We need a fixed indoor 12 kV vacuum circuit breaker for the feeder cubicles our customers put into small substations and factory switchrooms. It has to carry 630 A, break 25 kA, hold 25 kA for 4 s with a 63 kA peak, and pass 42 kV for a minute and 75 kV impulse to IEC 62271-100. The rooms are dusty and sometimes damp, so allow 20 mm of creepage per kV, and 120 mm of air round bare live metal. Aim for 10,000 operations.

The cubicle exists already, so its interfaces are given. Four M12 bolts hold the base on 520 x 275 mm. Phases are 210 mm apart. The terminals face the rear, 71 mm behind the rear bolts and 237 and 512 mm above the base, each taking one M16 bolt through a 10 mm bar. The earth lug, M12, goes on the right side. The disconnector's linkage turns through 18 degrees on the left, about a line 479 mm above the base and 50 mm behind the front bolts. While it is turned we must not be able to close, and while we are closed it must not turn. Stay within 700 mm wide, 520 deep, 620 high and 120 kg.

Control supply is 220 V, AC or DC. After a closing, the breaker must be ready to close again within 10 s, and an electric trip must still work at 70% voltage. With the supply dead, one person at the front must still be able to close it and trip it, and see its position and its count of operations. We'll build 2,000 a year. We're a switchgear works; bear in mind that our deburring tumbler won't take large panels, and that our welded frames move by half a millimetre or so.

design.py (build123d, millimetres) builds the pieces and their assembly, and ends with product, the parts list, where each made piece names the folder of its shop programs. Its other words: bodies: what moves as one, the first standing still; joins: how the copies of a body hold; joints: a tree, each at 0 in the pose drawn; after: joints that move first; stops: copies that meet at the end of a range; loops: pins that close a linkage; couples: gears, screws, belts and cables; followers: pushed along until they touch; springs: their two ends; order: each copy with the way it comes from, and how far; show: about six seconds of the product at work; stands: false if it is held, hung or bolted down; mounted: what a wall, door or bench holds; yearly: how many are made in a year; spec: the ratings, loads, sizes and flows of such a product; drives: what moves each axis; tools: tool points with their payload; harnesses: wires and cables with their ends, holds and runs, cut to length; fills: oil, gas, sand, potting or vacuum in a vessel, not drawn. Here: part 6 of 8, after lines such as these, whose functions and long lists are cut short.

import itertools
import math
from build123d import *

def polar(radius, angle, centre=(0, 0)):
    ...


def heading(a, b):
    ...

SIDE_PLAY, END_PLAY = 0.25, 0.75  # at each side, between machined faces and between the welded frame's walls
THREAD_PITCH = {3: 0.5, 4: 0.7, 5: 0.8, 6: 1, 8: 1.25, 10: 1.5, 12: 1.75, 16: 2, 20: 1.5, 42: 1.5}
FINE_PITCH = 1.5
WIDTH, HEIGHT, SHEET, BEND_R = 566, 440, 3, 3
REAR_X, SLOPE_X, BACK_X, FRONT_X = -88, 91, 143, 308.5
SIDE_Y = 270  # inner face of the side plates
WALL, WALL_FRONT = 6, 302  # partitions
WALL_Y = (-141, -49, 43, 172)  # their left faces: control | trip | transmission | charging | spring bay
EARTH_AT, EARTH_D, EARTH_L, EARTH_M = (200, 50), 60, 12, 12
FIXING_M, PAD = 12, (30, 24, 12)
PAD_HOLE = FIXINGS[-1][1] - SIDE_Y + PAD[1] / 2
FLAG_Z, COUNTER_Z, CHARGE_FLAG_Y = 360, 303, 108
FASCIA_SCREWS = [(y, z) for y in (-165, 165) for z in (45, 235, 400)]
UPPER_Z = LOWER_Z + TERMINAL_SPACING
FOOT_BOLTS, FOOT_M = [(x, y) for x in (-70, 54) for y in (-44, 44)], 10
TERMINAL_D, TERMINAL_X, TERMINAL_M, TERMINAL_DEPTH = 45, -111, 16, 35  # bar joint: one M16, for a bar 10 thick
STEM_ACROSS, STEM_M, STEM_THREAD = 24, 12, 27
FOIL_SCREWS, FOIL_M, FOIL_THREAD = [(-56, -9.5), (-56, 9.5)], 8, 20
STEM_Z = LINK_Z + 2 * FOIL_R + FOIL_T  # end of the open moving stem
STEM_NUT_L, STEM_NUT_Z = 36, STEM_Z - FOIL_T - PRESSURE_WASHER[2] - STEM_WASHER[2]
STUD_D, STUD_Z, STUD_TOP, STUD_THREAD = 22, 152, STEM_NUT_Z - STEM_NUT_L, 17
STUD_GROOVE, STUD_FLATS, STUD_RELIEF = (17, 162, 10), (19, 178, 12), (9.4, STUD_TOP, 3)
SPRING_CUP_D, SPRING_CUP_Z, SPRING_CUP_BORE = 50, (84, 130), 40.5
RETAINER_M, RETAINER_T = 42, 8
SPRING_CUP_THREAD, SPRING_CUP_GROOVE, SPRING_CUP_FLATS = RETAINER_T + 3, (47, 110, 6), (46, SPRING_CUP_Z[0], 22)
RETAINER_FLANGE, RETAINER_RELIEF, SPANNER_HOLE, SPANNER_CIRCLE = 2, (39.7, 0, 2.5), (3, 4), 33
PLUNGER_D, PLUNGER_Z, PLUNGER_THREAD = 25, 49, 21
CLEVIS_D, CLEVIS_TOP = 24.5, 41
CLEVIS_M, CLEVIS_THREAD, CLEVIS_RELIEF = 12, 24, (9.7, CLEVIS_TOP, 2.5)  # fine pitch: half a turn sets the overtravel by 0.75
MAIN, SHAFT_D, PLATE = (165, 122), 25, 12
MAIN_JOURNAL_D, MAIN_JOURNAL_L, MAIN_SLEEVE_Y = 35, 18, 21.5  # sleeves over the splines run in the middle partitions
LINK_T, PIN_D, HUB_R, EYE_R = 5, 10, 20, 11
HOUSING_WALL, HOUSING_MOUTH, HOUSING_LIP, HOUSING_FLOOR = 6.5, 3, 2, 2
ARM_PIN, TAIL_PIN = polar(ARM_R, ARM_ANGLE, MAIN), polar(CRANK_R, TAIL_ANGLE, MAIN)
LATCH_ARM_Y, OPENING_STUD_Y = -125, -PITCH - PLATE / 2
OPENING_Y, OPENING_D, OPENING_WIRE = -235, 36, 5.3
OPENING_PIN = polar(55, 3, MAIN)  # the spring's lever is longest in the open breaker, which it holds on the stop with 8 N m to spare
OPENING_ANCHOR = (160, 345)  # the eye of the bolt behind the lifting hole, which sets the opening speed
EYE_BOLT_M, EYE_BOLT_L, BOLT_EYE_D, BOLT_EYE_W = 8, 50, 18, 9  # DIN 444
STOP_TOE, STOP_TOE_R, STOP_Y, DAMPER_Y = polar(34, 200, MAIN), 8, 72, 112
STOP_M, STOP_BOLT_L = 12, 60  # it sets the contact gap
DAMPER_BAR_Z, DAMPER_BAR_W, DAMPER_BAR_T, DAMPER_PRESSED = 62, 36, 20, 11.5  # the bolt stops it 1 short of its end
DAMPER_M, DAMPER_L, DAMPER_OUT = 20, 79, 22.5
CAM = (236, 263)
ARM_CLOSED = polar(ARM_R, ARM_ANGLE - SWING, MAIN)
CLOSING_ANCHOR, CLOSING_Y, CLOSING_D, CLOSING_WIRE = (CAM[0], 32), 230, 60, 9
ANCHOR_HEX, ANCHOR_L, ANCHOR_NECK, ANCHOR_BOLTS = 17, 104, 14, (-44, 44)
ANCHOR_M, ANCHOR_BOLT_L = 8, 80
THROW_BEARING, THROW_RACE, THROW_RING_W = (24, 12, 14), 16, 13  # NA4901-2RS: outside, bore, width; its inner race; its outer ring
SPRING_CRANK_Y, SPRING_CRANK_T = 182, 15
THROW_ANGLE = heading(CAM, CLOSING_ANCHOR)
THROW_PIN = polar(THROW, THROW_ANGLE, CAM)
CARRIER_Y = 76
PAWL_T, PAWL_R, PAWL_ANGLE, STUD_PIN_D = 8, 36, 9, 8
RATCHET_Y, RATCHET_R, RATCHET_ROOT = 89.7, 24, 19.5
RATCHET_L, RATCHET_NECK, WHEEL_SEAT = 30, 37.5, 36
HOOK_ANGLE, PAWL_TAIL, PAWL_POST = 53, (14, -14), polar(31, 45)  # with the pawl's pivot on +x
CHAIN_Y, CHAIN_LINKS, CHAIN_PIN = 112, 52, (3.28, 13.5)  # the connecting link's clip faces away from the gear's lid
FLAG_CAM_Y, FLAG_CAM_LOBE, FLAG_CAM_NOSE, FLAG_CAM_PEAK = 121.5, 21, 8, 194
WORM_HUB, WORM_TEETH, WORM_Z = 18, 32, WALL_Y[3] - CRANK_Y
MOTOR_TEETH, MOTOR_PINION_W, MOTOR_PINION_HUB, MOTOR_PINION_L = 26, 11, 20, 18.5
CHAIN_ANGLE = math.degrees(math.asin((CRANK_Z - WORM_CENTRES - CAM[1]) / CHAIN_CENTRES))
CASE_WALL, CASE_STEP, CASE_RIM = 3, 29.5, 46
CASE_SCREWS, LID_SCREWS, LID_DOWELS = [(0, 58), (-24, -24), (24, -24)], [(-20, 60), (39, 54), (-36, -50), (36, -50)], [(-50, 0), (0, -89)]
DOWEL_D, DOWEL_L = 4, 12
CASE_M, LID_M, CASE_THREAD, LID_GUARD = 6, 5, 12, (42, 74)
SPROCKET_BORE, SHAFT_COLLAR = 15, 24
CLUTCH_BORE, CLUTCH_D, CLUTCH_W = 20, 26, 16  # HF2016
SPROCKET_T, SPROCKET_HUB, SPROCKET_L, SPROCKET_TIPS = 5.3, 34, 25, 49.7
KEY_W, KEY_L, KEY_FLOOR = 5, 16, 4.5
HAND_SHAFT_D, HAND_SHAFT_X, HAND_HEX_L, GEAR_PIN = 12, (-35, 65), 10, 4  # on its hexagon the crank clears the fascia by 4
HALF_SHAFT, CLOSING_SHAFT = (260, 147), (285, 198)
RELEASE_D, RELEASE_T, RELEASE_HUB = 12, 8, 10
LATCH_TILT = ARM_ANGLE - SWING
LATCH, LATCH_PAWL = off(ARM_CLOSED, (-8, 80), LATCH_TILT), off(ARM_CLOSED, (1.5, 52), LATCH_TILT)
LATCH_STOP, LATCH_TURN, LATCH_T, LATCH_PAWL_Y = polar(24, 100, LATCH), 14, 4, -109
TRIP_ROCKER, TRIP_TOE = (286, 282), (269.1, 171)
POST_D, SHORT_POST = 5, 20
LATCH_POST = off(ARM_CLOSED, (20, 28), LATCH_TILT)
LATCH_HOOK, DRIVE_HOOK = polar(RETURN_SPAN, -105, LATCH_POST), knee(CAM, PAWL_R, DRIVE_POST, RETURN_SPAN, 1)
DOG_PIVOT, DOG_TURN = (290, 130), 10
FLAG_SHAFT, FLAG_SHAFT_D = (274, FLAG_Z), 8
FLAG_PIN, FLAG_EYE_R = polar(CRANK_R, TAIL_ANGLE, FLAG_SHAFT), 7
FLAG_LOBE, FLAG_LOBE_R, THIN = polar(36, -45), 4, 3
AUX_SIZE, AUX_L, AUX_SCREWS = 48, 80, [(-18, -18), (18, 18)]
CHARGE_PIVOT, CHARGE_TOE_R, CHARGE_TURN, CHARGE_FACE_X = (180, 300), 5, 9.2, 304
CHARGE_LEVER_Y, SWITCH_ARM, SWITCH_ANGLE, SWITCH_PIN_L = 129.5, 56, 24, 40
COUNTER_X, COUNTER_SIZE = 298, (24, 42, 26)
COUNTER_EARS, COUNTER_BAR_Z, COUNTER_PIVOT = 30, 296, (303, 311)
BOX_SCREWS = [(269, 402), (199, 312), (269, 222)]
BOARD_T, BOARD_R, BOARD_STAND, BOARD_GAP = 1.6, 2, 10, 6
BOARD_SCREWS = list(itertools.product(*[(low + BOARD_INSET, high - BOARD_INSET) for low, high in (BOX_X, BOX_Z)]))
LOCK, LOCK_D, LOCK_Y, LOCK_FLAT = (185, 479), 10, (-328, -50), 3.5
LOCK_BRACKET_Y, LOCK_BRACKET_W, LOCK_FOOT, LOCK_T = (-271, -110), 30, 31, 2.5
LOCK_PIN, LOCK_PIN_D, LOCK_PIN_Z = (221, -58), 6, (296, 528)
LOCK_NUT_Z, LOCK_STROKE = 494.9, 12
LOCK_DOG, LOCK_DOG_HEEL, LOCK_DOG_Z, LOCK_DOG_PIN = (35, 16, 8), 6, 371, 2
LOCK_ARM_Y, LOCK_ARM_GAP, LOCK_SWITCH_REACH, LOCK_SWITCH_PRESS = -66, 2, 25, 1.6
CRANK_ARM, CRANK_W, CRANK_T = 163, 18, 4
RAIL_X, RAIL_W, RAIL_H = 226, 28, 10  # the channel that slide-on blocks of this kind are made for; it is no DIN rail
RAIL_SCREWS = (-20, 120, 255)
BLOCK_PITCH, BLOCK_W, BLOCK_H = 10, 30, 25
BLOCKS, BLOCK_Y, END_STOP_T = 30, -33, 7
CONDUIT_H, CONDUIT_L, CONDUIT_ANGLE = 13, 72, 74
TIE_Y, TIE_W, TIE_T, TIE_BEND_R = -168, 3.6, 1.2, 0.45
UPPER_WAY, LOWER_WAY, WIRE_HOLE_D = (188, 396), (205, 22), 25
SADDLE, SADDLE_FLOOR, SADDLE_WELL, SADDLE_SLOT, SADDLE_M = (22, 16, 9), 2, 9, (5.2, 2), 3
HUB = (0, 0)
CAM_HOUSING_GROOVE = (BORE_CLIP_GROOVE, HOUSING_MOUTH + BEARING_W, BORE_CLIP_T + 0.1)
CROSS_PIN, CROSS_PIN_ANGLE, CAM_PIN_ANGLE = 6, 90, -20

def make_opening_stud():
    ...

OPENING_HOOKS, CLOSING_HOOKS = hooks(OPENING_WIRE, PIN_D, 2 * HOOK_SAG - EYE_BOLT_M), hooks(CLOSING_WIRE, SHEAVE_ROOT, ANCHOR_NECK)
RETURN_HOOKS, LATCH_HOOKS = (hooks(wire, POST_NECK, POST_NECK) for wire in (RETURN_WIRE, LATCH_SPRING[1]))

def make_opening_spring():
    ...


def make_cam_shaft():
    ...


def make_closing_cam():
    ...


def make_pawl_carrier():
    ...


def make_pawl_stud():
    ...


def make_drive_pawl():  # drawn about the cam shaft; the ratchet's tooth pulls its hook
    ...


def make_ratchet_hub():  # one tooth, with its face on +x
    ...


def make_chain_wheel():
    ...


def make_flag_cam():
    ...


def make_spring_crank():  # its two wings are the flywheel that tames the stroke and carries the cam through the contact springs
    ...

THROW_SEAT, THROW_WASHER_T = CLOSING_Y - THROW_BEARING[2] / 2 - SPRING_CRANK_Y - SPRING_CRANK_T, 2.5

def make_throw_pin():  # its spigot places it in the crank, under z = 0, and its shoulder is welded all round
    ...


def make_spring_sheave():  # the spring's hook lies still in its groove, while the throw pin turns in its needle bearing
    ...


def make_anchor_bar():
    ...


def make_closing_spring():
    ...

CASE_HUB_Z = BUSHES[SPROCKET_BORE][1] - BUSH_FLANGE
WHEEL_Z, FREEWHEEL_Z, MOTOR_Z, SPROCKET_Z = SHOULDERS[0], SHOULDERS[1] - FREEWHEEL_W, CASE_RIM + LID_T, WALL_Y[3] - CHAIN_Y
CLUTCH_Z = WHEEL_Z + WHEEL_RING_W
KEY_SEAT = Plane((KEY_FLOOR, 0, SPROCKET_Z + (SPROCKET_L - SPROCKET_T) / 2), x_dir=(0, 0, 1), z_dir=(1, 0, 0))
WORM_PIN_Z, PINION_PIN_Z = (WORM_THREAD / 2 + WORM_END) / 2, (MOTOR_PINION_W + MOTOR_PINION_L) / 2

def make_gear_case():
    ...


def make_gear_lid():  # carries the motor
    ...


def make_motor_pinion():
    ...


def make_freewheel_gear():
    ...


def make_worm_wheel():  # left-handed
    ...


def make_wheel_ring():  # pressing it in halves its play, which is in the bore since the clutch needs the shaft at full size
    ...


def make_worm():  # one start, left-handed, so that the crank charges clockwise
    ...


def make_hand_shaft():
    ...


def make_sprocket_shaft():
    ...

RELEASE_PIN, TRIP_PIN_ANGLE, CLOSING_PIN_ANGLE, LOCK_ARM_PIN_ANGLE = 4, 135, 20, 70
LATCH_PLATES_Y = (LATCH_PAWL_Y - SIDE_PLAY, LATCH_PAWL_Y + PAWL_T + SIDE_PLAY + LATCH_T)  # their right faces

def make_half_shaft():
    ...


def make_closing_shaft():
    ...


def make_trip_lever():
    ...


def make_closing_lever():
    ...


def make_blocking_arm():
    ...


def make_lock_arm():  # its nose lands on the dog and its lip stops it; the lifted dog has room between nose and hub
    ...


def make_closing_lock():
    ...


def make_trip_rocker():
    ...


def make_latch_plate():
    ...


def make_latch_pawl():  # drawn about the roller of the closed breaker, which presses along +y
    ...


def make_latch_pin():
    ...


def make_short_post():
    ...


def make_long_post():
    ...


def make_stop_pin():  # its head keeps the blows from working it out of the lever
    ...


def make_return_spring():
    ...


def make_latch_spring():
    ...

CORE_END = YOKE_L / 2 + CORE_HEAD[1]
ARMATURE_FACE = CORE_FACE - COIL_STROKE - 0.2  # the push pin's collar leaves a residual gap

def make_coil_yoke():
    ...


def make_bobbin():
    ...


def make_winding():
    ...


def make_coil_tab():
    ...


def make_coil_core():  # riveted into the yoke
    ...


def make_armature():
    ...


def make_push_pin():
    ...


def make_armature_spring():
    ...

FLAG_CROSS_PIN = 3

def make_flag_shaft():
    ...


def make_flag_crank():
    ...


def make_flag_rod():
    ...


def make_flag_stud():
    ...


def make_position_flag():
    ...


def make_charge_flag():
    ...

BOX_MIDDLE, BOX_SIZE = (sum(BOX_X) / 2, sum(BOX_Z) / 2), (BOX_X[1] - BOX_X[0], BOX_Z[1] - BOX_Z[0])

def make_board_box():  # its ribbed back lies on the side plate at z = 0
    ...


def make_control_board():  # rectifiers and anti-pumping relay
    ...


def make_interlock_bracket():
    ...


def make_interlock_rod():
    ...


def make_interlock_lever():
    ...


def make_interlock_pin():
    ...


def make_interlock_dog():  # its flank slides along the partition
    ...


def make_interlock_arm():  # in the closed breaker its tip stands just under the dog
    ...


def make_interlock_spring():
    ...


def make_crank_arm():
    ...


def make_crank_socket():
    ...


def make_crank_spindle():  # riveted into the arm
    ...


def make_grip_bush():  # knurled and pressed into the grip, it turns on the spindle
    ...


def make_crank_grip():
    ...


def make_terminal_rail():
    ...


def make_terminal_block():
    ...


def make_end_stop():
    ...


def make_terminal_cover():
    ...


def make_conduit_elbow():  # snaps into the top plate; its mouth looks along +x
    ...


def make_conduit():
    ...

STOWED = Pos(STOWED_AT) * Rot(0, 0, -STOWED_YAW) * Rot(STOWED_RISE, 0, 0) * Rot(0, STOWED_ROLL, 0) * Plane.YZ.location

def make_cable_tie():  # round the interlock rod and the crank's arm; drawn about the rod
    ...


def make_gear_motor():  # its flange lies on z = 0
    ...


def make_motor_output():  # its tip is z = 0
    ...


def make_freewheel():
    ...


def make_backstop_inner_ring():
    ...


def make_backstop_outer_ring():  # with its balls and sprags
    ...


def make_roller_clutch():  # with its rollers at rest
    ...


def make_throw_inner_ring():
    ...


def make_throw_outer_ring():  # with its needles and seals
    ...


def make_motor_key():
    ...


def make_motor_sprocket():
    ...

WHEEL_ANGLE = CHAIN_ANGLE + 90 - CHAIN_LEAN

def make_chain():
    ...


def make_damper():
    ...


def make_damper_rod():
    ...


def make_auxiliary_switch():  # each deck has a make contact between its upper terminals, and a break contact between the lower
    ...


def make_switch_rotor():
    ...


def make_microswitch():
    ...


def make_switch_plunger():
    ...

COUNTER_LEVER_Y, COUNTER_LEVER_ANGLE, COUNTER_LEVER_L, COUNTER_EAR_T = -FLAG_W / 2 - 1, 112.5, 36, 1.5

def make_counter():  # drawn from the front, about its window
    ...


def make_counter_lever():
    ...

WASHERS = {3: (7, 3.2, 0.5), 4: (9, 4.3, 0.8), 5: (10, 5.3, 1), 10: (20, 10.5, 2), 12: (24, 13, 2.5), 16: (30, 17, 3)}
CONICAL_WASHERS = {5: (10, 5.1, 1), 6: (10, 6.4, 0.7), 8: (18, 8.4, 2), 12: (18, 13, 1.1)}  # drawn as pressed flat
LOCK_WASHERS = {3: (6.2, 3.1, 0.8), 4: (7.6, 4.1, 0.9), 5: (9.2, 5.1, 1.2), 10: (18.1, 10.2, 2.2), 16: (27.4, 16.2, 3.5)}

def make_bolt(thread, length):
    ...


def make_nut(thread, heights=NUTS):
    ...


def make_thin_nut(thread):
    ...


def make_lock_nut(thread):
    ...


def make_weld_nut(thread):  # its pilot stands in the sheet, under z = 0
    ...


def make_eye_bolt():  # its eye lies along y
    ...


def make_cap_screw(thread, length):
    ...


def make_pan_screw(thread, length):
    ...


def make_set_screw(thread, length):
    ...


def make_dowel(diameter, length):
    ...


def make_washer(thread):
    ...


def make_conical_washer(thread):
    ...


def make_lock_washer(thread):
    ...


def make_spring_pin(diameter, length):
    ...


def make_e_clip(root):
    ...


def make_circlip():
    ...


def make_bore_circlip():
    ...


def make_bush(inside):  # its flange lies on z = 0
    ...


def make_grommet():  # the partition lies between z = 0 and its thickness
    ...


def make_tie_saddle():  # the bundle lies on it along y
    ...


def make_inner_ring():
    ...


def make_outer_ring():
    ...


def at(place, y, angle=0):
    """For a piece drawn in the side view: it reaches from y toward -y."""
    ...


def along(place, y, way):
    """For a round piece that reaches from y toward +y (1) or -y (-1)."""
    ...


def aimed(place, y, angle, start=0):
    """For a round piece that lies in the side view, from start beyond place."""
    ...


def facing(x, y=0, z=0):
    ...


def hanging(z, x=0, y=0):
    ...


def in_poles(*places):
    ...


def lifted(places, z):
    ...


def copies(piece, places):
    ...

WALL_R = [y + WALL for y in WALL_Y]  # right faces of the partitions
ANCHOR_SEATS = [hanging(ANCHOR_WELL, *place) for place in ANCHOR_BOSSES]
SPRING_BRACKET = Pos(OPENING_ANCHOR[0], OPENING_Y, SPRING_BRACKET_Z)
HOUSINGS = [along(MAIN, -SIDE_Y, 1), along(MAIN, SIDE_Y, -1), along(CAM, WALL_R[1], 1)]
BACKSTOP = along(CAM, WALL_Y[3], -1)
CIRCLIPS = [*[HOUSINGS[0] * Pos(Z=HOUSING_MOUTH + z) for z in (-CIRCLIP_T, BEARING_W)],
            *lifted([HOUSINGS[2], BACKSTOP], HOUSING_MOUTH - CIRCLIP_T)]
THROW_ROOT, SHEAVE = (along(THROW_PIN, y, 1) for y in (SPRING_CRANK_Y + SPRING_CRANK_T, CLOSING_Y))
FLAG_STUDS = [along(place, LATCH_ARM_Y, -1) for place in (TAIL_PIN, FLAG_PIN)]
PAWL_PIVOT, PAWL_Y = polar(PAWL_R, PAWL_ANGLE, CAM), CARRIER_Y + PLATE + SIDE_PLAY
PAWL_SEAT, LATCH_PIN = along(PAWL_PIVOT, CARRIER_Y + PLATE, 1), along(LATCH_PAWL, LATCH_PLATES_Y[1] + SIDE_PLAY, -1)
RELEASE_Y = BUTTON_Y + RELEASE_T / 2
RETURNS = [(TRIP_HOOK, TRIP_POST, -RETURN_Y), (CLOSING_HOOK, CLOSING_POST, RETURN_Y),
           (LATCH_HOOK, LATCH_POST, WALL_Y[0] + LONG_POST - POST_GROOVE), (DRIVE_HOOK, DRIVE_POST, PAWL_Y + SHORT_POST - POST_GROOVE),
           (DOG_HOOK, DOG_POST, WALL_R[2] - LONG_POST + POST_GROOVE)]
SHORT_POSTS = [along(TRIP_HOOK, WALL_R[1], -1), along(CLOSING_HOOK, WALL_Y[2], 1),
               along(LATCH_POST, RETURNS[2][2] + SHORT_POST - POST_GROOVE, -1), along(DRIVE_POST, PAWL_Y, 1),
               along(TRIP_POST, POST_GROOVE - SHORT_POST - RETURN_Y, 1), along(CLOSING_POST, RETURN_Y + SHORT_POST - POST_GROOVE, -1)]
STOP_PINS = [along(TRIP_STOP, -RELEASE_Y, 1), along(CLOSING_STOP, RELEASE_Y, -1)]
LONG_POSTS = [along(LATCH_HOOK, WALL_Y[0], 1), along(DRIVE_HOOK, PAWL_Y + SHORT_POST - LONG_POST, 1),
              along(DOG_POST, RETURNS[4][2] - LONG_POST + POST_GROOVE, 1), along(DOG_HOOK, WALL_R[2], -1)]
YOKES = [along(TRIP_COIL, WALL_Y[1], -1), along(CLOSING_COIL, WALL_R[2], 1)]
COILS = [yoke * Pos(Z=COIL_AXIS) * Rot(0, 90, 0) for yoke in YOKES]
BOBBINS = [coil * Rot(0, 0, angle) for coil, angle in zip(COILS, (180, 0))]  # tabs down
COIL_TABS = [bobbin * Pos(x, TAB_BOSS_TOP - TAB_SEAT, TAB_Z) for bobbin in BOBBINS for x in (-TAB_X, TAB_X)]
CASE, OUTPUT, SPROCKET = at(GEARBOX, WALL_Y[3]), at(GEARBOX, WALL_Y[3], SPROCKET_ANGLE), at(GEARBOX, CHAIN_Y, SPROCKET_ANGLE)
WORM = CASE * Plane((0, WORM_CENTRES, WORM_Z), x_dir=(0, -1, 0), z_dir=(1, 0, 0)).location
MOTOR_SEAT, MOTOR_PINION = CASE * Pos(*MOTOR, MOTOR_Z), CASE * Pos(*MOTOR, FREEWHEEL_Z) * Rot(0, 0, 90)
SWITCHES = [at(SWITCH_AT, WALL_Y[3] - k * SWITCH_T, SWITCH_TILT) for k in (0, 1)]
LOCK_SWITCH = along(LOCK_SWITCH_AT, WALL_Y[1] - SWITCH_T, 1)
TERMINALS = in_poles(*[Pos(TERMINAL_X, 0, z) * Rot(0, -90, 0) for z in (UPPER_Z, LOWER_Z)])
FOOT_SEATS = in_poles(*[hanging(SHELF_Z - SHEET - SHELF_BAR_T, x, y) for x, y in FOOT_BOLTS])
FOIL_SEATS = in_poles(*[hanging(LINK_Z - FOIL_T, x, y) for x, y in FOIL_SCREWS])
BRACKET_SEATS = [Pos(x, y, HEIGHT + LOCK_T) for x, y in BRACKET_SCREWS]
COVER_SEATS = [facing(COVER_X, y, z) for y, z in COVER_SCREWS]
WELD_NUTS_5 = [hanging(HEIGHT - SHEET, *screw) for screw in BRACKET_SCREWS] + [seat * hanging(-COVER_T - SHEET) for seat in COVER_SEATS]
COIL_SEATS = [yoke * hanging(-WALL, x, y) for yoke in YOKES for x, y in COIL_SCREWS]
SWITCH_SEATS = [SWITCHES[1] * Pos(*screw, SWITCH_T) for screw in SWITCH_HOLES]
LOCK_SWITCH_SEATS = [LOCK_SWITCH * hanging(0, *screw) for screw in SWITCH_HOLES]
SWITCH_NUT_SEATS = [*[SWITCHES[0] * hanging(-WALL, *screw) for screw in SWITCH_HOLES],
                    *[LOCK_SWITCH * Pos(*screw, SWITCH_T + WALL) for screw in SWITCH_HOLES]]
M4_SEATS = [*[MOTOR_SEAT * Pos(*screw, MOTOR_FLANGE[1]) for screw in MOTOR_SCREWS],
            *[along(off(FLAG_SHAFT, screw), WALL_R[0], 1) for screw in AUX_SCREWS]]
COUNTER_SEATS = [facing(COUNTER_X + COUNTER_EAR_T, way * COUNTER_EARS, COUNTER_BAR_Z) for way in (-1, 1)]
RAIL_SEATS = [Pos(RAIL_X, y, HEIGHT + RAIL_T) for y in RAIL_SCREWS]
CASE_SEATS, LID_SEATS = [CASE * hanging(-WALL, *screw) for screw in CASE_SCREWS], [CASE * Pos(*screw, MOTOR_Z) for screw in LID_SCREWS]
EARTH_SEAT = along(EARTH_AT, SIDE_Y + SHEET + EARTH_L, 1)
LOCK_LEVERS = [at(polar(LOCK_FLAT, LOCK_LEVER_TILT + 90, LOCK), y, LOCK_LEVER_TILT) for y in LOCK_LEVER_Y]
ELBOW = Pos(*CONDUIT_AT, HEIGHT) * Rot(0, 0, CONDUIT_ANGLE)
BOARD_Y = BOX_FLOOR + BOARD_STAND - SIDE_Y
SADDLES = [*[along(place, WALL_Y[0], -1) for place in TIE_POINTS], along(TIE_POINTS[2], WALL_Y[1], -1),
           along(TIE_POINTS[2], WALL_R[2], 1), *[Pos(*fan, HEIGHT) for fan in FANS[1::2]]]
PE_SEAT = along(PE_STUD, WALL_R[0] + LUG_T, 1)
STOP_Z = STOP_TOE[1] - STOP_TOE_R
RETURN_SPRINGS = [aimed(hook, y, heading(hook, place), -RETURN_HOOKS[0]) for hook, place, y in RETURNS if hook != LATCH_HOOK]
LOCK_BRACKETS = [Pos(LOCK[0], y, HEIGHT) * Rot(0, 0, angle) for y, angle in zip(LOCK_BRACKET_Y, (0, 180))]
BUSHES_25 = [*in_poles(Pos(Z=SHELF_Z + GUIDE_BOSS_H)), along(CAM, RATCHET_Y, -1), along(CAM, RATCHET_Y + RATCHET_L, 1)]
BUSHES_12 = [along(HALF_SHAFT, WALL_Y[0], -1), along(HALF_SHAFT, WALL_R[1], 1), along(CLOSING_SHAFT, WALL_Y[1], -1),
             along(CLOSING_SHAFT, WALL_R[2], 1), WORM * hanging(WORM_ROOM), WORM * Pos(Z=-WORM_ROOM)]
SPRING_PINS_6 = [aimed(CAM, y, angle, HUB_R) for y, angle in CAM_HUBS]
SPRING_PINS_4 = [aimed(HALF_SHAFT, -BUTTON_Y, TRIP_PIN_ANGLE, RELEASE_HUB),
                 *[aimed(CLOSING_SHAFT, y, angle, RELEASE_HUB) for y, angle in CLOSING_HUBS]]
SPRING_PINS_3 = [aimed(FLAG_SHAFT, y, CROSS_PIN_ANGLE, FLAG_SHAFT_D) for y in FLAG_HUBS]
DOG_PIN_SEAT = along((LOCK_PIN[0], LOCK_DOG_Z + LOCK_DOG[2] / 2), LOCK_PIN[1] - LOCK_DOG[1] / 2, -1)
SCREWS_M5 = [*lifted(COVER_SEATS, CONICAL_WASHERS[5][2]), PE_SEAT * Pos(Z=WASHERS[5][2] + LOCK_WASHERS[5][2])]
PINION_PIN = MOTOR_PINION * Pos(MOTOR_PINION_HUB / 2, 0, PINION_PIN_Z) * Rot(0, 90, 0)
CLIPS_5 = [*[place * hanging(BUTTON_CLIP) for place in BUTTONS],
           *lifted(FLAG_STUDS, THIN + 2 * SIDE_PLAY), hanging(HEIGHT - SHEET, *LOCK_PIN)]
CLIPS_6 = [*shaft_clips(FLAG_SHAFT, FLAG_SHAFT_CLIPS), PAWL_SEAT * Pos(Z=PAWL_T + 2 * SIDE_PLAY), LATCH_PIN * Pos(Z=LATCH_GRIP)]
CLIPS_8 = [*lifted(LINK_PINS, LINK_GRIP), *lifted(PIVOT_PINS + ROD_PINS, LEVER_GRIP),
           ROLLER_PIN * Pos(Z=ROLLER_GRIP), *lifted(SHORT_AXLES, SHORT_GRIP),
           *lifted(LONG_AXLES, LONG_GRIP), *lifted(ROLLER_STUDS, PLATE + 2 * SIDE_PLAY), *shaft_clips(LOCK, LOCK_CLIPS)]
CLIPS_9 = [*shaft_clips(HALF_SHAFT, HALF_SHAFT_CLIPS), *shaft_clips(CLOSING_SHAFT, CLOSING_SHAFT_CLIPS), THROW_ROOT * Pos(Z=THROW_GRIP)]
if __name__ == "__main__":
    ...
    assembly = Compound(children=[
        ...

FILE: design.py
        at(OPENING_PIN, OPENING_STUD_Y) * make_opening_stud(),  # Opening stud-1
        aimed(OPENING_PIN, OPENING_Y, heading(OPENING_PIN, OPENING_ANCHOR), -OPENING_HOOKS[0]) * make_opening_spring(),  # Opening spring-1
        Pos(OPENING_ANCHOR[0], OPENING_Y, OPENING_ANCHOR[1]) * make_eye_bolt(),  # Eye bolt-1
        SPRING_BRACKET * Pos(Z=WALL) * make_nut(EYE_BOLT_M),  # Tension nut-1
        SPRING_BRACKET * hanging(0) * make_thin_nut(EYE_BOLT_M),  # Tension lock nut-1
        at(CAM, 0) * make_cam_shaft(),  # Cam shaft-1
        at(CAM, PLATE / 2) * make_closing_cam(),  # Closing cam-1
        at(CAM, CARRIER_Y + PLATE) * make_pawl_carrier(),  # Pawl carrier-1
        PAWL_SEAT * make_pawl_stud(),  # Pawl stud-1
        at(CAM, PAWL_Y + PAWL_T, PAWL_ANGLE) * make_drive_pawl(),  # Drive pawl-1
        at(CAM, RATCHET_Y + RATCHET_L, PAWL_ANGLE + HOOK_ANGLE) * make_ratchet_hub(),  # Ratchet hub-1
        at(CAM, CHAIN_Y, WHEEL_ANGLE) * make_chain_wheel(),  # Chain wheel-1
        at(CAM, FLAG_CAM_Y + PLATE) * make_flag_cam(),  # Flag cam-1
        at(CAM, SPRING_CRANK_Y + SPRING_CRANK_T) * make_spring_crank(),  # Spring crank-1
        THROW_ROOT * make_throw_pin(),  # Throw pin-1
        THROW_ROOT * Pos(Z=THROW_SEAT) * make_throw_inner_ring(),  # Throw inner ring-1
        SHEAVE * Pos(Z=-THROW_RING_W / 2) * make_throw_outer_ring(),  # Throw outer ring-1
        SHEAVE * make_spring_sheave(),  # Spring sheave-1
        aimed(THROW_PIN, CLOSING_Y, THROW_ANGLE, -CLOSING_HOOKS[0]) * make_closing_spring(),  # Closing spring-1
        facing(CLOSING_ANCHOR[0], CLOSING_Y, CLOSING_ANCHOR[1]) * make_anchor_bar(),  # Anchor bar-1
        *copies(make_bolt(ANCHOR_M, ANCHOR_BOLT_L), lifted(ANCHOR_SEATS, CONICAL_WASHERS[ANCHOR_M][2])),  # Anchor bolt
        at(HALF_SHAFT, 0) * make_half_shaft(),  # Half shaft-1
        at(CLOSING_SHAFT, 0) * make_closing_shaft(),  # Closing shaft-1
        at(HALF_SHAFT, RELEASE_T - RELEASE_Y) * make_trip_lever(),  # Trip lever-1
        at(CLOSING_SHAFT, RELEASE_Y) * make_closing_lever(),  # Closing lever-1
        at(CLOSING_SHAFT, LOCK_PIN[1] + RELEASE_T / 2) * make_blocking_arm(),  # Blocking arm-1
        at(CLOSING_SHAFT, RELEASE_T / 2) * make_lock_arm(),  # Lock arm-1
        at(DOG_PIVOT, RELEASE_T / 2) * make_closing_lock(),  # Closing lock-1
        at(TRIP_ROCKER, RELEASE_T - RELEASE_Y) * make_trip_rocker(),  # Trip rocker-1
        *copies(make_latch_plate(), [at(LATCH, y) for y in LATCH_PLATES_Y]),  # Latch plate
        at(ARM_CLOSED, LATCH_PAWL_Y + PAWL_T, LATCH_TILT) * make_latch_pawl(),  # Latch pawl-1
        LATCH_PIN * make_latch_pin(),  # Latch pin-1
        *copies(make_short_post(), SHORT_POSTS),  # Short post
        *copies(make_long_post(), LONG_POSTS),  # Long post
        *copies(make_stop_pin(), STOP_PINS),  # Stop pin
        *copies(make_return_spring(), RETURN_SPRINGS),  # Return spring
        aimed(LATCH_HOOK, RETURNS[2][2], heading(LATCH_HOOK, LATCH_POST), -LATCH_HOOKS[0]) * make_latch_spring(),  # Latch spring-1
        *copies(make_coil_yoke(), YOKES),  # Coil yoke
        *copies(make_bobbin(), BOBBINS),  # Bobbin
        *copies(make_winding(), BOBBINS),  # Winding
        *copies(make_coil_tab(), COIL_TABS),  # Coil tab
        *copies(make_coil_core(), COILS),  # Coil core
        *copies(make_armature(), COILS),  # Armature
        *copies(make_push_pin(), COILS),  # Push pin
        *copies(make_armature_spring(), lifted(COILS, ARMATURE_FACE)),  # Armature spring
        at(FLAG_SHAFT, 0) * make_flag_shaft(),  # Flag shaft-1
        at(FLAG_SHAFT, LATCH_ARM_Y + RELEASE_T) * make_flag_crank(),  # Flag crank-1
        at(TAIL_PIN, LATCH_ARM_Y - SIDE_PLAY, heading(TAIL_PIN, FLAG_PIN)) * make_flag_rod(),  # Flag rod-1
        *copies(make_flag_stud(), FLAG_STUDS),  # Flag stud
        at(FLAG_SHAFT, 0) * make_position_flag(),  # Position flag-1
        at(CHARGE_PIVOT, CHARGE_LEVER_Y + THIN) * make_charge_flag(),  # Charge flag-1
        along(polar(SWITCH_ARM, SWITCH_ANGLE, CHARGE_PIVOT), CHARGE_LEVER_Y, 1) * make_dowel(POST_D, SWITCH_PIN_L),  # Switch pin-1
        at(HUB, -SIDE_Y) * make_board_box(),  # Board box-1
        along(BOX_MIDDLE, BOARD_Y, 1) * make_control_board(),  # Control board-1
        *copies(make_interlock_bracket(), LOCK_BRACKETS),  # Interlock bracket
        at(LOCK, 0) * make_interlock_rod(),  # Interlock rod-1
        *copies(make_interlock_lever(), LOCK_LEVERS),  # Interlock lever
        Pos(LOCK_PIN) * make_interlock_pin(),  # Interlock pin-1
        Pos(*LOCK_PIN, LOCK_DOG_Z) * make_interlock_dog(),  # Interlock dog-1
        DOG_PIN_SEAT * make_spring_pin(LOCK_DOG_PIN, LOCK_DOG[1]),  # Spring pin 2-1
        at(FLAG_SHAFT, LOCK_ARM_Y + RELEASE_T / 2) * make_interlock_arm(),  # Interlock arm-1
        Pos(*LOCK_PIN, HEIGHT) * make_interlock_spring(),  # Interlock spring-1
        STOWED * make_crank_arm(),  # Crank arm-1
        STOWED * Pos(CRANK_ARM, 0) * make_crank_socket(),  # Crank socket-1
        STOWED * make_crank_spindle(),  # Crank spindle-1
        STOWED * make_grip_bush(),  # Grip bush-1
        STOWED * make_crank_grip(),  # Crank grip-1
        at(LOCK, TIE_Y) * make_cable_tie(),  # Cable tie-1
        Pos(RAIL_X, 0, HEIGHT) * make_terminal_rail(),  # Terminal rail-1
        *copies(make_terminal_block(), [Pos(RAIL_X, BLOCK_Y + k * BLOCK_PITCH, HEIGHT) for k in range(BLOCKS)]),  # Terminal block
        *copies(make_end_stop(), [Pos(RAIL_X, BLOCK_Y + y, HEIGHT) for y in (-END_STOP_T, BLOCKS * BLOCK_PITCH)]),  # End stop
        Pos(RAIL_X, BLOCK_Y, HEIGHT) * make_terminal_cover(),  # Terminal cover-1
        ELBOW * make_conduit_elbow(),  # Conduit elbow-1
        ELBOW * Pos(CONDUIT_H, 0, CONDUIT_H) * Rot(0, 90, 0) * make_conduit(),  # Conduit-1
        *copies(make_grommet(), [along(way, y, 1) for way in (UPPER_WAY, LOWER_WAY) for y in WALL_Y[:3]]),  # Grommet
        *copies(make_tie_saddle(), SADDLES),  # Tie saddle
        CASE * make_gear_case(),  # Gear case-1
        CASE * Pos(Z=CASE_RIM) * make_gear_lid(),  # Gear lid-1
        OUTPUT * make_sprocket_shaft(),  # Sprocket shaft-1
        CASE * Pos(Z=WHEEL_Z + CLUTCH_W / 2) * make_worm_wheel(),  # Worm wheel-1
        CASE * Pos(Z=WHEEL_Z) * make_wheel_ring(),  # Wheel ring-1
        CASE * Pos(Z=CLUTCH_Z) * make_roller_clutch(),  # Roller clutch-1
        WORM * make_worm(),  # Worm-1
        WORM * make_hand_shaft(),  # Hand shaft-1
        CASE * Pos(Z=FREEWHEEL_Z) * make_freewheel(),  # Freewheel-1
        CASE * Pos(Z=FREEWHEEL_Z) * make_freewheel_gear(),  # Freewheel gear-1
        MOTOR_PINION * make_motor_pinion(),  # Motor pinion-1
        MOTOR_SEAT * make_gear_motor(),  # Gear motor-1
        MOTOR_PINION * make_motor_output(),  # Motor output-1
        OUTPUT * KEY_SEAT.location * make_motor_key(),  # Motor key-1
        SPROCKET * make_motor_sprocket(),  # Motor sprocket-1
        at(CAM, CHAIN_Y, CHAIN_ANGLE) * make_chain(),  # Chain-1
        Pos(STOP_TOE[0], DAMPER_Y, STOP_Z - DAMPER_OUT + DAMPER_PRESSED) * make_damper(),  # Damper-1
        Pos(STOP_TOE[0], DAMPER_Y, STOP_Z - DAMPER_OUT) * make_damper_rod(),  # Damper rod-1
        at(FLAG_SHAFT, WALL_Y[0]) * make_auxiliary_switch(),  # Auxiliary switch-1
        at(FLAG_SHAFT, WALL_Y[0]) * make_switch_rotor(),  # Switch rotor-1
        *copies(make_microswitch(), [*SWITCHES, LOCK_SWITCH]),  # Microswitch
        *copies(make_switch_plunger(), [*SWITCHES, LOCK_SWITCH * Pos(Y=-LOCK_SWITCH_PRESS)]),  # Switch plunger
        facing(COUNTER_X, 0, COUNTER_Z) * make_counter(),  # Counter-1
        at(COUNTER_PIVOT, COUNTER_LEVER_Y, COUNTER_LEVER_ANGLE) * make_counter_lever(),  # Counter lever-1
        *copies(make_inner_ring(), lifted(HOUSINGS, HOUSING_MOUTH)),  # Inner ring

        *copies(make_outer_ring(), lifted(HOUSINGS, HOUSING_MOUTH)),  # Outer ring
        BACKSTOP * Pos(Z=HOUSING_MOUTH) * make_backstop_inner_ring(),  # Backstop inner ring-1
        BACKSTOP * Pos(Z=HOUSING_MOUTH) * make_backstop_outer_ring(),  # Backstop outer ring-1
        *copies(make_circlip(), CIRCLIPS),  # Circlip
        HOUSINGS[2] * Pos(Z=CAM_HOUSING_GROOVE[1]) * make_bore_circlip(),  # Bore circlip-1
        *copies(make_bush(MAIN_JOURNAL_D), [along(MAIN, WALL_Y[1], -1), along(MAIN, WALL_R[2], 1)]),  # Bush 35
        *copies(make_bush(SHAFT_D), BUSHES_25),  # Bush 25
        *copies(make_bush(RELEASE_D), BUSHES_12),  # Bush 12
        *copies(make_bush(SPROCKET_BORE), [CASE * Pos(Z=CASE_HUB_Z), CASE * hanging(CASE_RIM)]),  # Bush 15
        *copies(make_bush(FLAG_SHAFT_D), [along(FLAG_SHAFT, WALL_R[0], 1), along(FLAG_SHAFT, WALL_Y[1], -1)]),  # Bush 8
        *copies(make_spring_pin(CROSS_PIN, 2 * HUB_R), SPRING_PINS_6),  # Spring pin 6
        *copies(make_spring_pin(RELEASE_PIN, 2 * RELEASE_HUB), SPRING_PINS_4),  # Spring pin 4
        PINION_PIN * make_spring_pin(GEAR_PIN, MOTOR_PINION_HUB),  # Spring pin 4-5
        WORM * Pos(0, WORM_HUB / 2, WORM_PIN_Z) * Rot(-90, 0, 0) * make_spring_pin(GEAR_PIN, WORM_HUB),  # Worm pin-1
        *copies(make_dowel(DOWEL_D, DOWEL_L), [CASE * Pos(*place, MOTOR_Z - DOWEL_L) for place in LID_DOWELS]),  # Lid dowel
        *copies(make_spring_pin(FLAG_CROSS_PIN, 2 * FLAG_SHAFT_D), SPRING_PINS_3),  # Spring pin 3
        *copies(make_e_clip(4), lifted(COILS, CORE_END)),  # Clip 4
        *copies(make_e_clip(5), CLIPS_5),  # Clip 5
        *copies(make_e_clip(6), CLIPS_6),  # Clip 6
        *copies(make_e_clip(8), CLIPS_8),  # Clip 8
        *copies(make_e_clip(9), CLIPS_9),  # Clip 9
        *copies(make_bolt(TERMINAL_M, 35), lifted(TERMINALS, WASHERS[16][2] + LOCK_WASHERS[16][2])),  # Terminal bolt
        *copies(make_lock_washer(TERMINAL_M), lifted(TERMINALS, WASHERS[16][2])),  # Lock washer M16
        *copies(make_washer(TERMINAL_M), TERMINALS),  # Washer M16
        *copies(make_bolt(FOOT_M, 35), lifted(FOOT_SEATS, WASHERS[FOOT_M][2] + LOCK_WASHERS[FOOT_M][2])),  # Foot bolt
        *copies(make_lock_washer(FOOT_M), lifted(FOOT_SEATS, WASHERS[FOOT_M][2])),  # Lock washer M10
        *copies(make_washer(10), FOOT_SEATS),  # Washer M10
        *copies(make_cap_screw(STEM_M, 40), in_poles(Pos(Z=UPPER_Z + CONICAL_WASHERS[STEM_M][2]))),  # Stem screw
        *copies(make_conical_washer(STEM_M), [*in_poles(Pos(Z=UPPER_Z)), EARTH_SEAT * Pos(Z=WASHERS[12][2])]),  # Safety washer M12
        *copies(make_cap_screw(FOIL_M, 30), lifted(FOIL_SEATS, CONICAL_WASHERS[FOIL_M][2])),  # Link screw
        *copies(make_conical_washer(8), FOIL_SEATS + ANCHOR_SEATS),  # Washer M8
        EARTH_SEAT * Pos(Z=WASHERS[12][2] + CONICAL_WASHERS[12][2]) * make_bolt(12, 20),  # Earth bolt-1
        *copies(make_washer(12), [EARTH_SEAT, SHEAVE * Pos(Z=THROW_BEARING[2] / 2)]),  # Washer M12
        hanging(STOP_Z - STOP_BOLT_L, STOP_TOE[0], STOP_Y) * make_bolt(STOP_M, STOP_BOLT_L),  # Stop bolt-1
        hanging(DAMPER_BAR_Z, STOP_TOE[0], STOP_Y) * make_thin_nut(STOP_M),  # Stop nut-1
        hanging(DAMPER_BAR_Z, STOP_TOE[0], DAMPER_Y) * make_thin_nut(DAMPER_M),  # Damper nut-1
        Pos(*LOCK_PIN, LOCK_NUT_Z) * Rot(0, 0, 30) * make_lock_nut(LOCK_PIN_D),  # Interlock nut-1
        *copies(make_weld_nut(5), WELD_NUTS_5),  # Weld nut M5
        *copies(make_weld_nut(4), [hanging(HEIGHT - SHEET, RAIL_X, y) for y in RAIL_SCREWS]),  # Weld nut M4
        *copies(make_cap_screw(5, 12), lifted(BRACKET_SEATS, LOCK_WASHERS[5][2])),  # Bracket screw
        *copies(make_cap_screw(5, 10), SCREWS_M5),  # Screw M5
        *copies(make_lock_washer(5), [*BRACKET_SEATS, PE_SEAT * Pos(Z=WASHERS[5][2]), *LID_SEATS]),  # Lock washer M5
        *copies(make_conical_washer(5), COVER_SEATS),  # Earthing washer
        PE_SEAT * make_washer(5),  # Washer M5-1
        *copies(make_cap_screw(4, 16), [place * Rot(-90, 0, 0) * Pos(Z=LOCK_T) for place in LOCK_LEVERS]),  # Lever screw
        *copies(make_cap_screw(3, 12), lifted(COIL_SEATS, WASHERS[3][2] + LOCK_WASHERS[3][2])),  # Coil screw
        *copies(make_lock_washer(3), lifted(COIL_SEATS, WASHERS[3][2])),  # Lock washer M3
        *copies(make_washer(3), COIL_SEATS + SWITCH_SEATS + SWITCH_NUT_SEATS + LOCK_SWITCH_SEATS),  # Washer M3
        *copies(make_cap_screw(3, 35), lifted(SWITCH_SEATS, WASHERS[3][2])),  # Switch screw
        *copies(make_cap_screw(3, 25), lifted(LOCK_SWITCH_SEATS, WASHERS[3][2])),  # Interlock screw
        *copies(make_lock_nut(3), lifted(SWITCH_NUT_SEATS, WASHERS[3][2])),  # Switch nut
        *copies(make_cap_screw(4, 12), lifted(M4_SEATS, LOCK_WASHERS[4][2])),  # Screw M4
        *copies(make_lock_washer(4), M4_SEATS + COUNTER_SEATS),  # Lock washer M4
        *copies(make_cap_screw(CASE_M, 16), lifted(CASE_SEATS, CONICAL_WASHERS[CASE_M][2])),  # Case screw
        *copies(make_conical_washer(CASE_M), CASE_SEATS),  # Safety washer M6
        *copies(make_cap_screw(LID_M, 16), lifted(LID_SEATS, LOCK_WASHERS[LID_M][2])),  # Lid screw
        *copies(make_pan_screw(4, 8), RAIL_SEATS + lifted(COUNTER_SEATS, LOCK_WASHERS[4][2])),  # Pan screw
        *copies(make_pan_screw(SADDLE_M, 6), lifted(SADDLES, SADDLE_FLOOR)),  # Saddle screw
        *copies(make_pan_screw(3.9, 9.5), [facing(FRONT_X, y, z) * hanging(0) for y, z in FASCIA_SCREWS]),  # Tapping screw
        *copies(make_pan_screw(3.9, 13), [at(screw, -SIDE_Y - SHEET) for screw in BOX_SCREWS]),  # Box screw
        *copies(make_pan_screw(2.9, 9.5), [along(screw, BOARD_Y + BOARD_T, 1) for screw in BOARD_SCREWS]),  # Board screw
        SPROCKET * Pos(KEY_FLOOR + KEY_W + 6, 0, SPROCKET_L / 2) * Rot(0, 90, 0) * make_set_screw(5, 6),  # Set screw-1
    ])


# Pieces


def made(material, finish, *names, **more):
    return {name: {"folder": name.lower().replace(" ", "_"), "material": material, "finish": finish, **more} for name in names}


def bought(sold_as, material, finish, grams, **more):
    return {"bought": sold_as, "material": material, "finish": finish, "grams": grams, **more}


def thread(male, diameter, pitch, start, end, place=HUB):
    return {"male": male, "d": diameter, "pitch": pitch, "from": [*place, start], "to": [*place, end]}


def some(name, *numbers):
    return [f"{name}-{number}" for number in numbers]


def one(*names, number=1):
    return [f"{name}-{number}" for name in names]


PAINT, ZINC = "#d3dce0 paint", "zinc steel"
YELLOW_ZINC, BLACKENED, NICKEL = "#c9b46c zinc steel", "blackened steel", "nickel steel"
GEAR_MOTOR = "DC motor 220 V 70 W with planetary gearbox, 32 rpm 12 N m"
AUXILIARY = "rotary auxiliary switch, 10 make and 10 break, 10 A 250 V"
DAMPER = "industrial shock absorber M20 x 1.5, stroke 12.5, 41 N m"
MICROSWITCH = "snap-action DC microswitch with magnetic blow-out, size V3, plunger, 5 A 250 V DC or AC, tabs 4.8"
THROW_NEEDLES = "sealed needle roller bearing with inner ring NA4901-2RS, 12 x 24 x 14"
COUNTER, ONE_WAY_BEARING = "mechanical stroke counter, 5 digits, sprung lever", "one-way ball bearing CSK25, 25 x 52 x 15, 85 N m"

PIECES = {
    **made("mild steel S235", PAINT, "Frame shell", "Floor", "Left side plate", "Right side plate",
           "Control partition", "Trip partition", "Closing partition", "Gear partition",
           "Bearing housing", "Cam housing", "Backstop housing", "Lever bracket", "Anchor boss",
           "Shelf bar", "Spring bracket", "Side boss", "Counter bar", "Pin guide", "Lacing bar", "Guide boss"),
    **made("mild steel S235", PAINT, "Fixing pad", threads=[thread(False, 12, 1.75, 0, PAD[2], (0, PAD_HOLE))]),
    **made("mild steel S235", PAINT, "Damper bar",
           threads=[thread(False, size, pitch, 0, DAMPER_BAR_T, (0, y - WALL_R[2]))
                    for size, pitch, y in ((12, 1.75, STOP_Y), (DAMPER_M, 1.5, DAMPER_Y))]),
    **made("steel DC01", PAINT, "Front cover"),
    **made("mild steel S235", "tin", "Earth boss", threads=[thread(False, 12, 1.75, 0, EARTH_L)]),
    **made("mild steel S235", ZINC, "Crank arm", "Crank socket", "Coil yoke", "Armature"),
    **made("mild steel S235", ZINC, "Crank spindle", "Coil core", set=True),
    **made("mild steel S235", NICKEL, "Interlock bracket", "Interlock lever"),
    **made("mild steel S235", YELLOW_ZINC, "Pole lever", "Pole link", "Drive link", "Short tube",
           "Long tube", "Rocker plate", "Blocking arm", "Trip rocker", "Flag crank",
           "Flag rod", "Charge flag", "Flag cam", "Gear lid", "Lock arm", "Closing lock", "Interlock dog", "Interlock arm"),
    **made("steel C45", YELLOW_ZINC, "Pole crank", "Drive crank", "Opening crank", "Shaft arm", "Stop arm", "Pawl carrier",
           "Spring crank", "Throw pin", "Trip lever"),
    **made("steel C45", YELLOW_ZINC, "Anchor bar",
           threads=[{"male": False, "d": ANCHOR_M, "pitch": THREAD_PITCH[ANCHOR_M],
                     "from": [0, -ANCHOR_HEX / 2, z], "to": [0, ANCHOR_HEX / 2, z]} for z in ANCHOR_BOLTS]),
    **made("steel C45", YELLOW_ZINC, "Plunger", threads=[thread(False, CLEVIS_M, FINE_PITCH, PLUNGER_Z, PLUNGER_Z + PLUNGER_THREAD)]),
    **made("steel C45", YELLOW_ZINC, "Clevis",
           threads=[thread(True, CLEVIS_M, FINE_PITCH, sum(CLEVIS_RELIEF[1:]), CLEVIS_TOP + CLEVIS_THREAD)]),
    **made("alloy steel 42CrMo4", BLACKENED, "Main shaft", "Cam shaft", "Half shaft", "Closing shaft",
           "Link pin", "Lever pin", "Latch pin", "Short axle", "Long axle",
           "Opening stud", "Pawl stud", "Spring sheave",
           "Closing cam", "Drive pawl", "Closing lever", "Latch pawl", "Hand shaft", "Stop pin"),
    **made("case-hardening steel 16MnCr5", BLACKENED, "Ratchet hub", "Sprocket shaft", "Roller stud", "Roller pin"),
    **made("mild steel S235", BLACKENED, "Chain wheel"),
    **made("alloy steel 42CrMo4", "grey steel", "Motor pinion", "Freewheel gear"),
    **made("steel C45", BLACKENED, "Worm", "Journal sleeve"),
    **made("bronze CuSn12", "bronze", "Worm wheel", "Wheel ring"),
    **made("aluminium A380", "aluminium", "Gear case"),
    **made("case-hardening steel 16MnCr5", YELLOW_ZINC, "Latch plate"),
    **made("bearing steel 100Cr6", "steel", "Cam roller", "Latch roller"),
    **made("free-cutting steel 11SMnPb30", ZINC, "Button stem", "Short post", "Long post",
           "Flag shaft", "Flag stud", "Interlock rod", "Interlock pin"),
    **made("spring steel", BLACKENED, "Opening spring", "Closing spring"),
    **made("spring steel", ZINC, "Return spring", "Latch spring", "Armature spring", "Button spring", "Interlock spring"),
    **made("ABS V0", "#d5243f plastic", "Fascia"),
    "Open button": {"folder": "button", "material": "ABS V0", "finish": "#d5243f plastic"},
    "Close button": {"folder": "button", "material": "ABS V0", "finish": "#27a567 plastic"},
    **made("ABS V0", "white plastic", "Board box", "Position flag"),
    **made("HDPE", "white plastic", "Shaft cap"),
    **made("PBT-GF30 V0", "black plastic", "Bobbin"),
    **made("PA6", "white plastic", "Stem guide"),
    **made("PA6", "black plastic", "Crank grip"),
    **made("cast epoxy", "#92231f plastic", "Pole body", "Insulating rod"),
    **made("silicone", "grey rubber", "Silicone sleeve"),
    **made("ceramic Al2O3", "white ceramic", "Ceramic"),
    **made("nickel alloy Kovar", NICKEL, "End cup", "Centre ring"),
    **made("stainless steel 304L", "stainless steel", "Vapour shield", "Bellows shield", "Contact support"),
    "End shield": {"folder": "bellows_shield", "material": "stainless steel 304L", "finish": "stainless steel"},
    **made("stainless steel 316L", "stainless steel", "Bellows"),
    **made("copper ETP", "silver", "Upper terminal", "Lower terminal",
           threads=[{"male": False, "d": TERMINAL_M, "pitch": 2, "from": [TERMINAL_X, 0, 0],
                     "to": [TERMINAL_X + TERMINAL_DEPTH - 3, 0, 0]}]),
    **made("laminated busbar copper", "silver", "Flexible link", "Inner flexible link"),
    **made("copper ETP", "copper", "Terminal plug"),
    **made("copper OFHC", "copper", "Fixed stem", "Contact cup"),
    **made("copper OFHC", "silver", "Moving stem", threads=[thread(False, 12, 1.75, STEM_Z, STEM_Z + STEM_THREAD)]),
    **made("copper-chromium contact", "copper", "Contact"),
    **made("copper winding", "copper", "Winding"),
    **made("brass C360", "brass", "Foot insert", "Push pin", "Grip bush"),
    **made("steel C45", ZINC, "Rod stud", threads=[thread(True, 12, 1.75, sum(STUD_RELIEF[1:]), STUD_TOP + STUD_THREAD)]),
    **made("steel C45", ZINC, "Spring cup", threads=[thread(False, RETAINER_M, 1.5, SPRING_CUP_Z[0], SPRING_CUP_Z[0] + SPRING_CUP_THREAD)]),
    **made("bronze CuSn12", "bronze", "Spring retainer", threads=[thread(True, RETAINER_M, 1.5, RETAINER_RELIEF[2], RETAINER_T)]),
    **made("aluminium 6063-T6", "aluminium", "Terminal rail"),
    **made("FR4", "green plastic", "Control board"),
    "Terminal block": bought("rail terminal block 2.5 mm2 20 A 500 V, pitch 10", "PA6", "#dce8f5 plastic", 12),
    "End stop": bought("rail end clamp for terminal blocks", "PA6", "#b9cde8 plastic", 8),
    "Terminal cover": bought("clip-on cover strip for terminal blocks, 300 long", "PC", "#f2f7fb plastic", 26, flexible=True),
    "Conduit elbow": bought("snap-in conduit elbow 21", "PA6", "black plastic", 14),
    "Conduit": bought("corrugated conduit 21", "PA6", "black plastic", 4),
    "Cable tie": bought("cable tie 3.6 x 200, nylon, 180 N", "PA6", "black plastic", 0.8, flexible=True),
    "Grommet": bought("push-in rubber grommet for a 25 mm hole, 25 x 19, 6 mm panel", "rubber", "black rubber", 4, flexible=True),
    "Tie saddle": bought("screw-on saddle for cable ties to 4.8, M3", "PA6", "white plastic", 2.6),
    "Hole plug 16": bought("hole plug 16 mm, flat head 20, panel 0.8 to 3.2", "pa66", "white plastic", 0.95),
    "Hole plug 60": bought("hole plug 60 mm, flat head 66, panel 0.8 to 3.2", "pa66", "white plastic", 9.4),
    "Coil tab": bought("barbed push-on tab 2.8 x 0.8, DIN 46244, tinned", "brass", "tin", 0.3),
    "Gear motor": bought(GEAR_MOTOR, "steel", ZINC, 1450),
    "Motor output": bought(GEAR_MOTOR, "steel", "steel", 108),
    "Freewheel": bought("sprag freewheel CSK20, 20 x 47 x 14, 50 N m", "steel", "steel", 120),
    "Backstop inner ring": bought(ONE_WAY_BEARING, "steel", "steel", 45),
    "Backstop outer ring": bought(ONE_WAY_BEARING, "steel", "steel", 105),
    "Throw inner ring": bought(THROW_NEEDLES, "steel", "steel", 9),
    "Throw outer ring": bought(THROW_NEEDLES, "steel", "steel", 19),
    "Needle bearing": bought("drawn cup needle bearing HK1012, 10 x 14 x 12, greased", "steel", "steel", 4.8),
    "Roller clutch": bought("drawn-cup roller clutch HF2016, 20 x 26 x 16, 28.5 N m", "steel", "steel", 17),
    "Motor key": bought("parallel key DIN6885 A 5 x 5 x 16, steel C45", "steel C45", "steel", 2.9),
    "Motor sprocket": bought("sprocket 06B-1, 15 teeth, bore 15, keyway 5", "steel C45", "steel", 168,
                             threads=[{"male": False, "d": 5, "pitch": 0.8, "from": [SPROCKET_HUB / 2, 0, SPROCKET_L / 2],
                                       "to": [SPROCKET_BORE / 2, 0, SPROCKET_L / 2]}]),
    "Chain": bought("endless roller chain 06B-1, 52 links with connecting link", "steel", "grey steel", 203),
    "Damper": bought(DAMPER, "steel", BLACKENED, 133, threads=[thread(True, DAMPER_M, 1.5, -3, 8 - DAMPER_L)]),
    "Damper rod": bought(DAMPER, "hardened steel", "chrome", 16.4),
    "Auxiliary switch": bought(AUXILIARY, "PC", "grey plastic", 260, threads=[thread(False, 4, 0.7, 0, 8, screw) for screw in AUX_SCREWS]),
    "Switch rotor": bought(AUXILIARY, "steel", ZINC, 15),
    "Microswitch": bought(MICROSWITCH, "pbt", "black plastic", 6.1),
    "Switch plunger": bought(MICROSWITCH, "pbt", "red plastic", 0.1),
    "Counter": bought(COUNTER, "ABS", "black plastic", 45),
    "Counter lever": bought(COUNTER, "steel", ZINC, 3),
    "Eye bolt": bought("swing bolt DIN 444 LB M8 x 50, 8.8, threaded up to the eye", "steel", ZINC, 26,
                       threads=[thread(True, EYE_BOLT_M, THREAD_PITCH[EYE_BOLT_M], BOLT_EYE_D / 2, EYE_BOLT_L)]),
    "Circlip": bought("shaft circlip DIN 471 25 x 1.2, groove 23.9 x 1.3", "spring steel", BLACKENED, 1.8, flexible=True),
    "Bore circlip": bought("bore circlip DIN 472 47 x 1.75, groove 49.5 x 1.85", "spring steel", BLACKENED, 6.48, flexible=True),
    "Bush 35": bought("flanged composite bush 35 x 39 x 16, flange 47", "steel", "bronze", 35.5),
    "Bush 25": bought("flanged composite bush 25 x 28 x 11.5, flange 35", "steel", "bronze", 14.7),
    "Bush 15": bought("flanged composite bush 15 x 17 x 9, flange 23", "steel", "bronze", 5),
    "Bush 12": bought("flanged composite bush 12 x 14 x 7, flange 20", "steel", "bronze", 3.35),
    "Bush 8": bought("flanged composite bush 8 x 10 x 7.5, flange 15", "steel", "bronze", 2.33),
    "Spring pin 6": bought("slotted spring pin ISO 8752 6 x 40, heavy duty, 26.04 kN", "spring steel", BLACKENED, 5.4),
    "Spring pin 4": bought("slotted spring pin ISO 8752 4 x 20, heavy duty, 11.24 kN", "spring steel", BLACKENED, 1.2),
    "Worm pin": bought("slotted spring pin ISO 8752 4 x 18, heavy duty, 11.24 kN", "spring steel", BLACKENED, 1.1),
    "Spring pin 3": bought("slotted spring pin ISO 8752 3 x 16, heavy duty, 6.32 kN", "spring steel", BLACKENED, 0.5),
    "Spring pin 2": bought("slotted spring pin ISO 8752 2 x 16, heavy duty, 2.82 kN", "spring steel", BLACKENED, 0.24),
    "Stem nut": bought("hexagon coupling nut DIN 6334 M12 x 36, class 8", "steel", ZINC, 52,
                       threads=[thread(False, STEM_M, THREAD_PITCH[STEM_M], 0, STEM_NUT_L)]),
    "Stem washer": bought("conical spring washer M12, DIN 6796, 13 x 29 x 3", "spring steel", ZINC, 12.2),
    "Pressure washer": bought("thick washer M12, DIN 7349, 13 x 30 x 6", "steel", ZINC, 27),
    "Lock washer M16": bought("spring lock washer M16, DIN 127 B, 16.2 x 27.4 x 3.5", "spring steel", YELLOW_ZINC, 10),
    "Lock washer M10": bought("spring lock washer M10, DIN 127 B, 10.2 x 18.1 x 2.2", "spring steel", ZINC, 2.5),
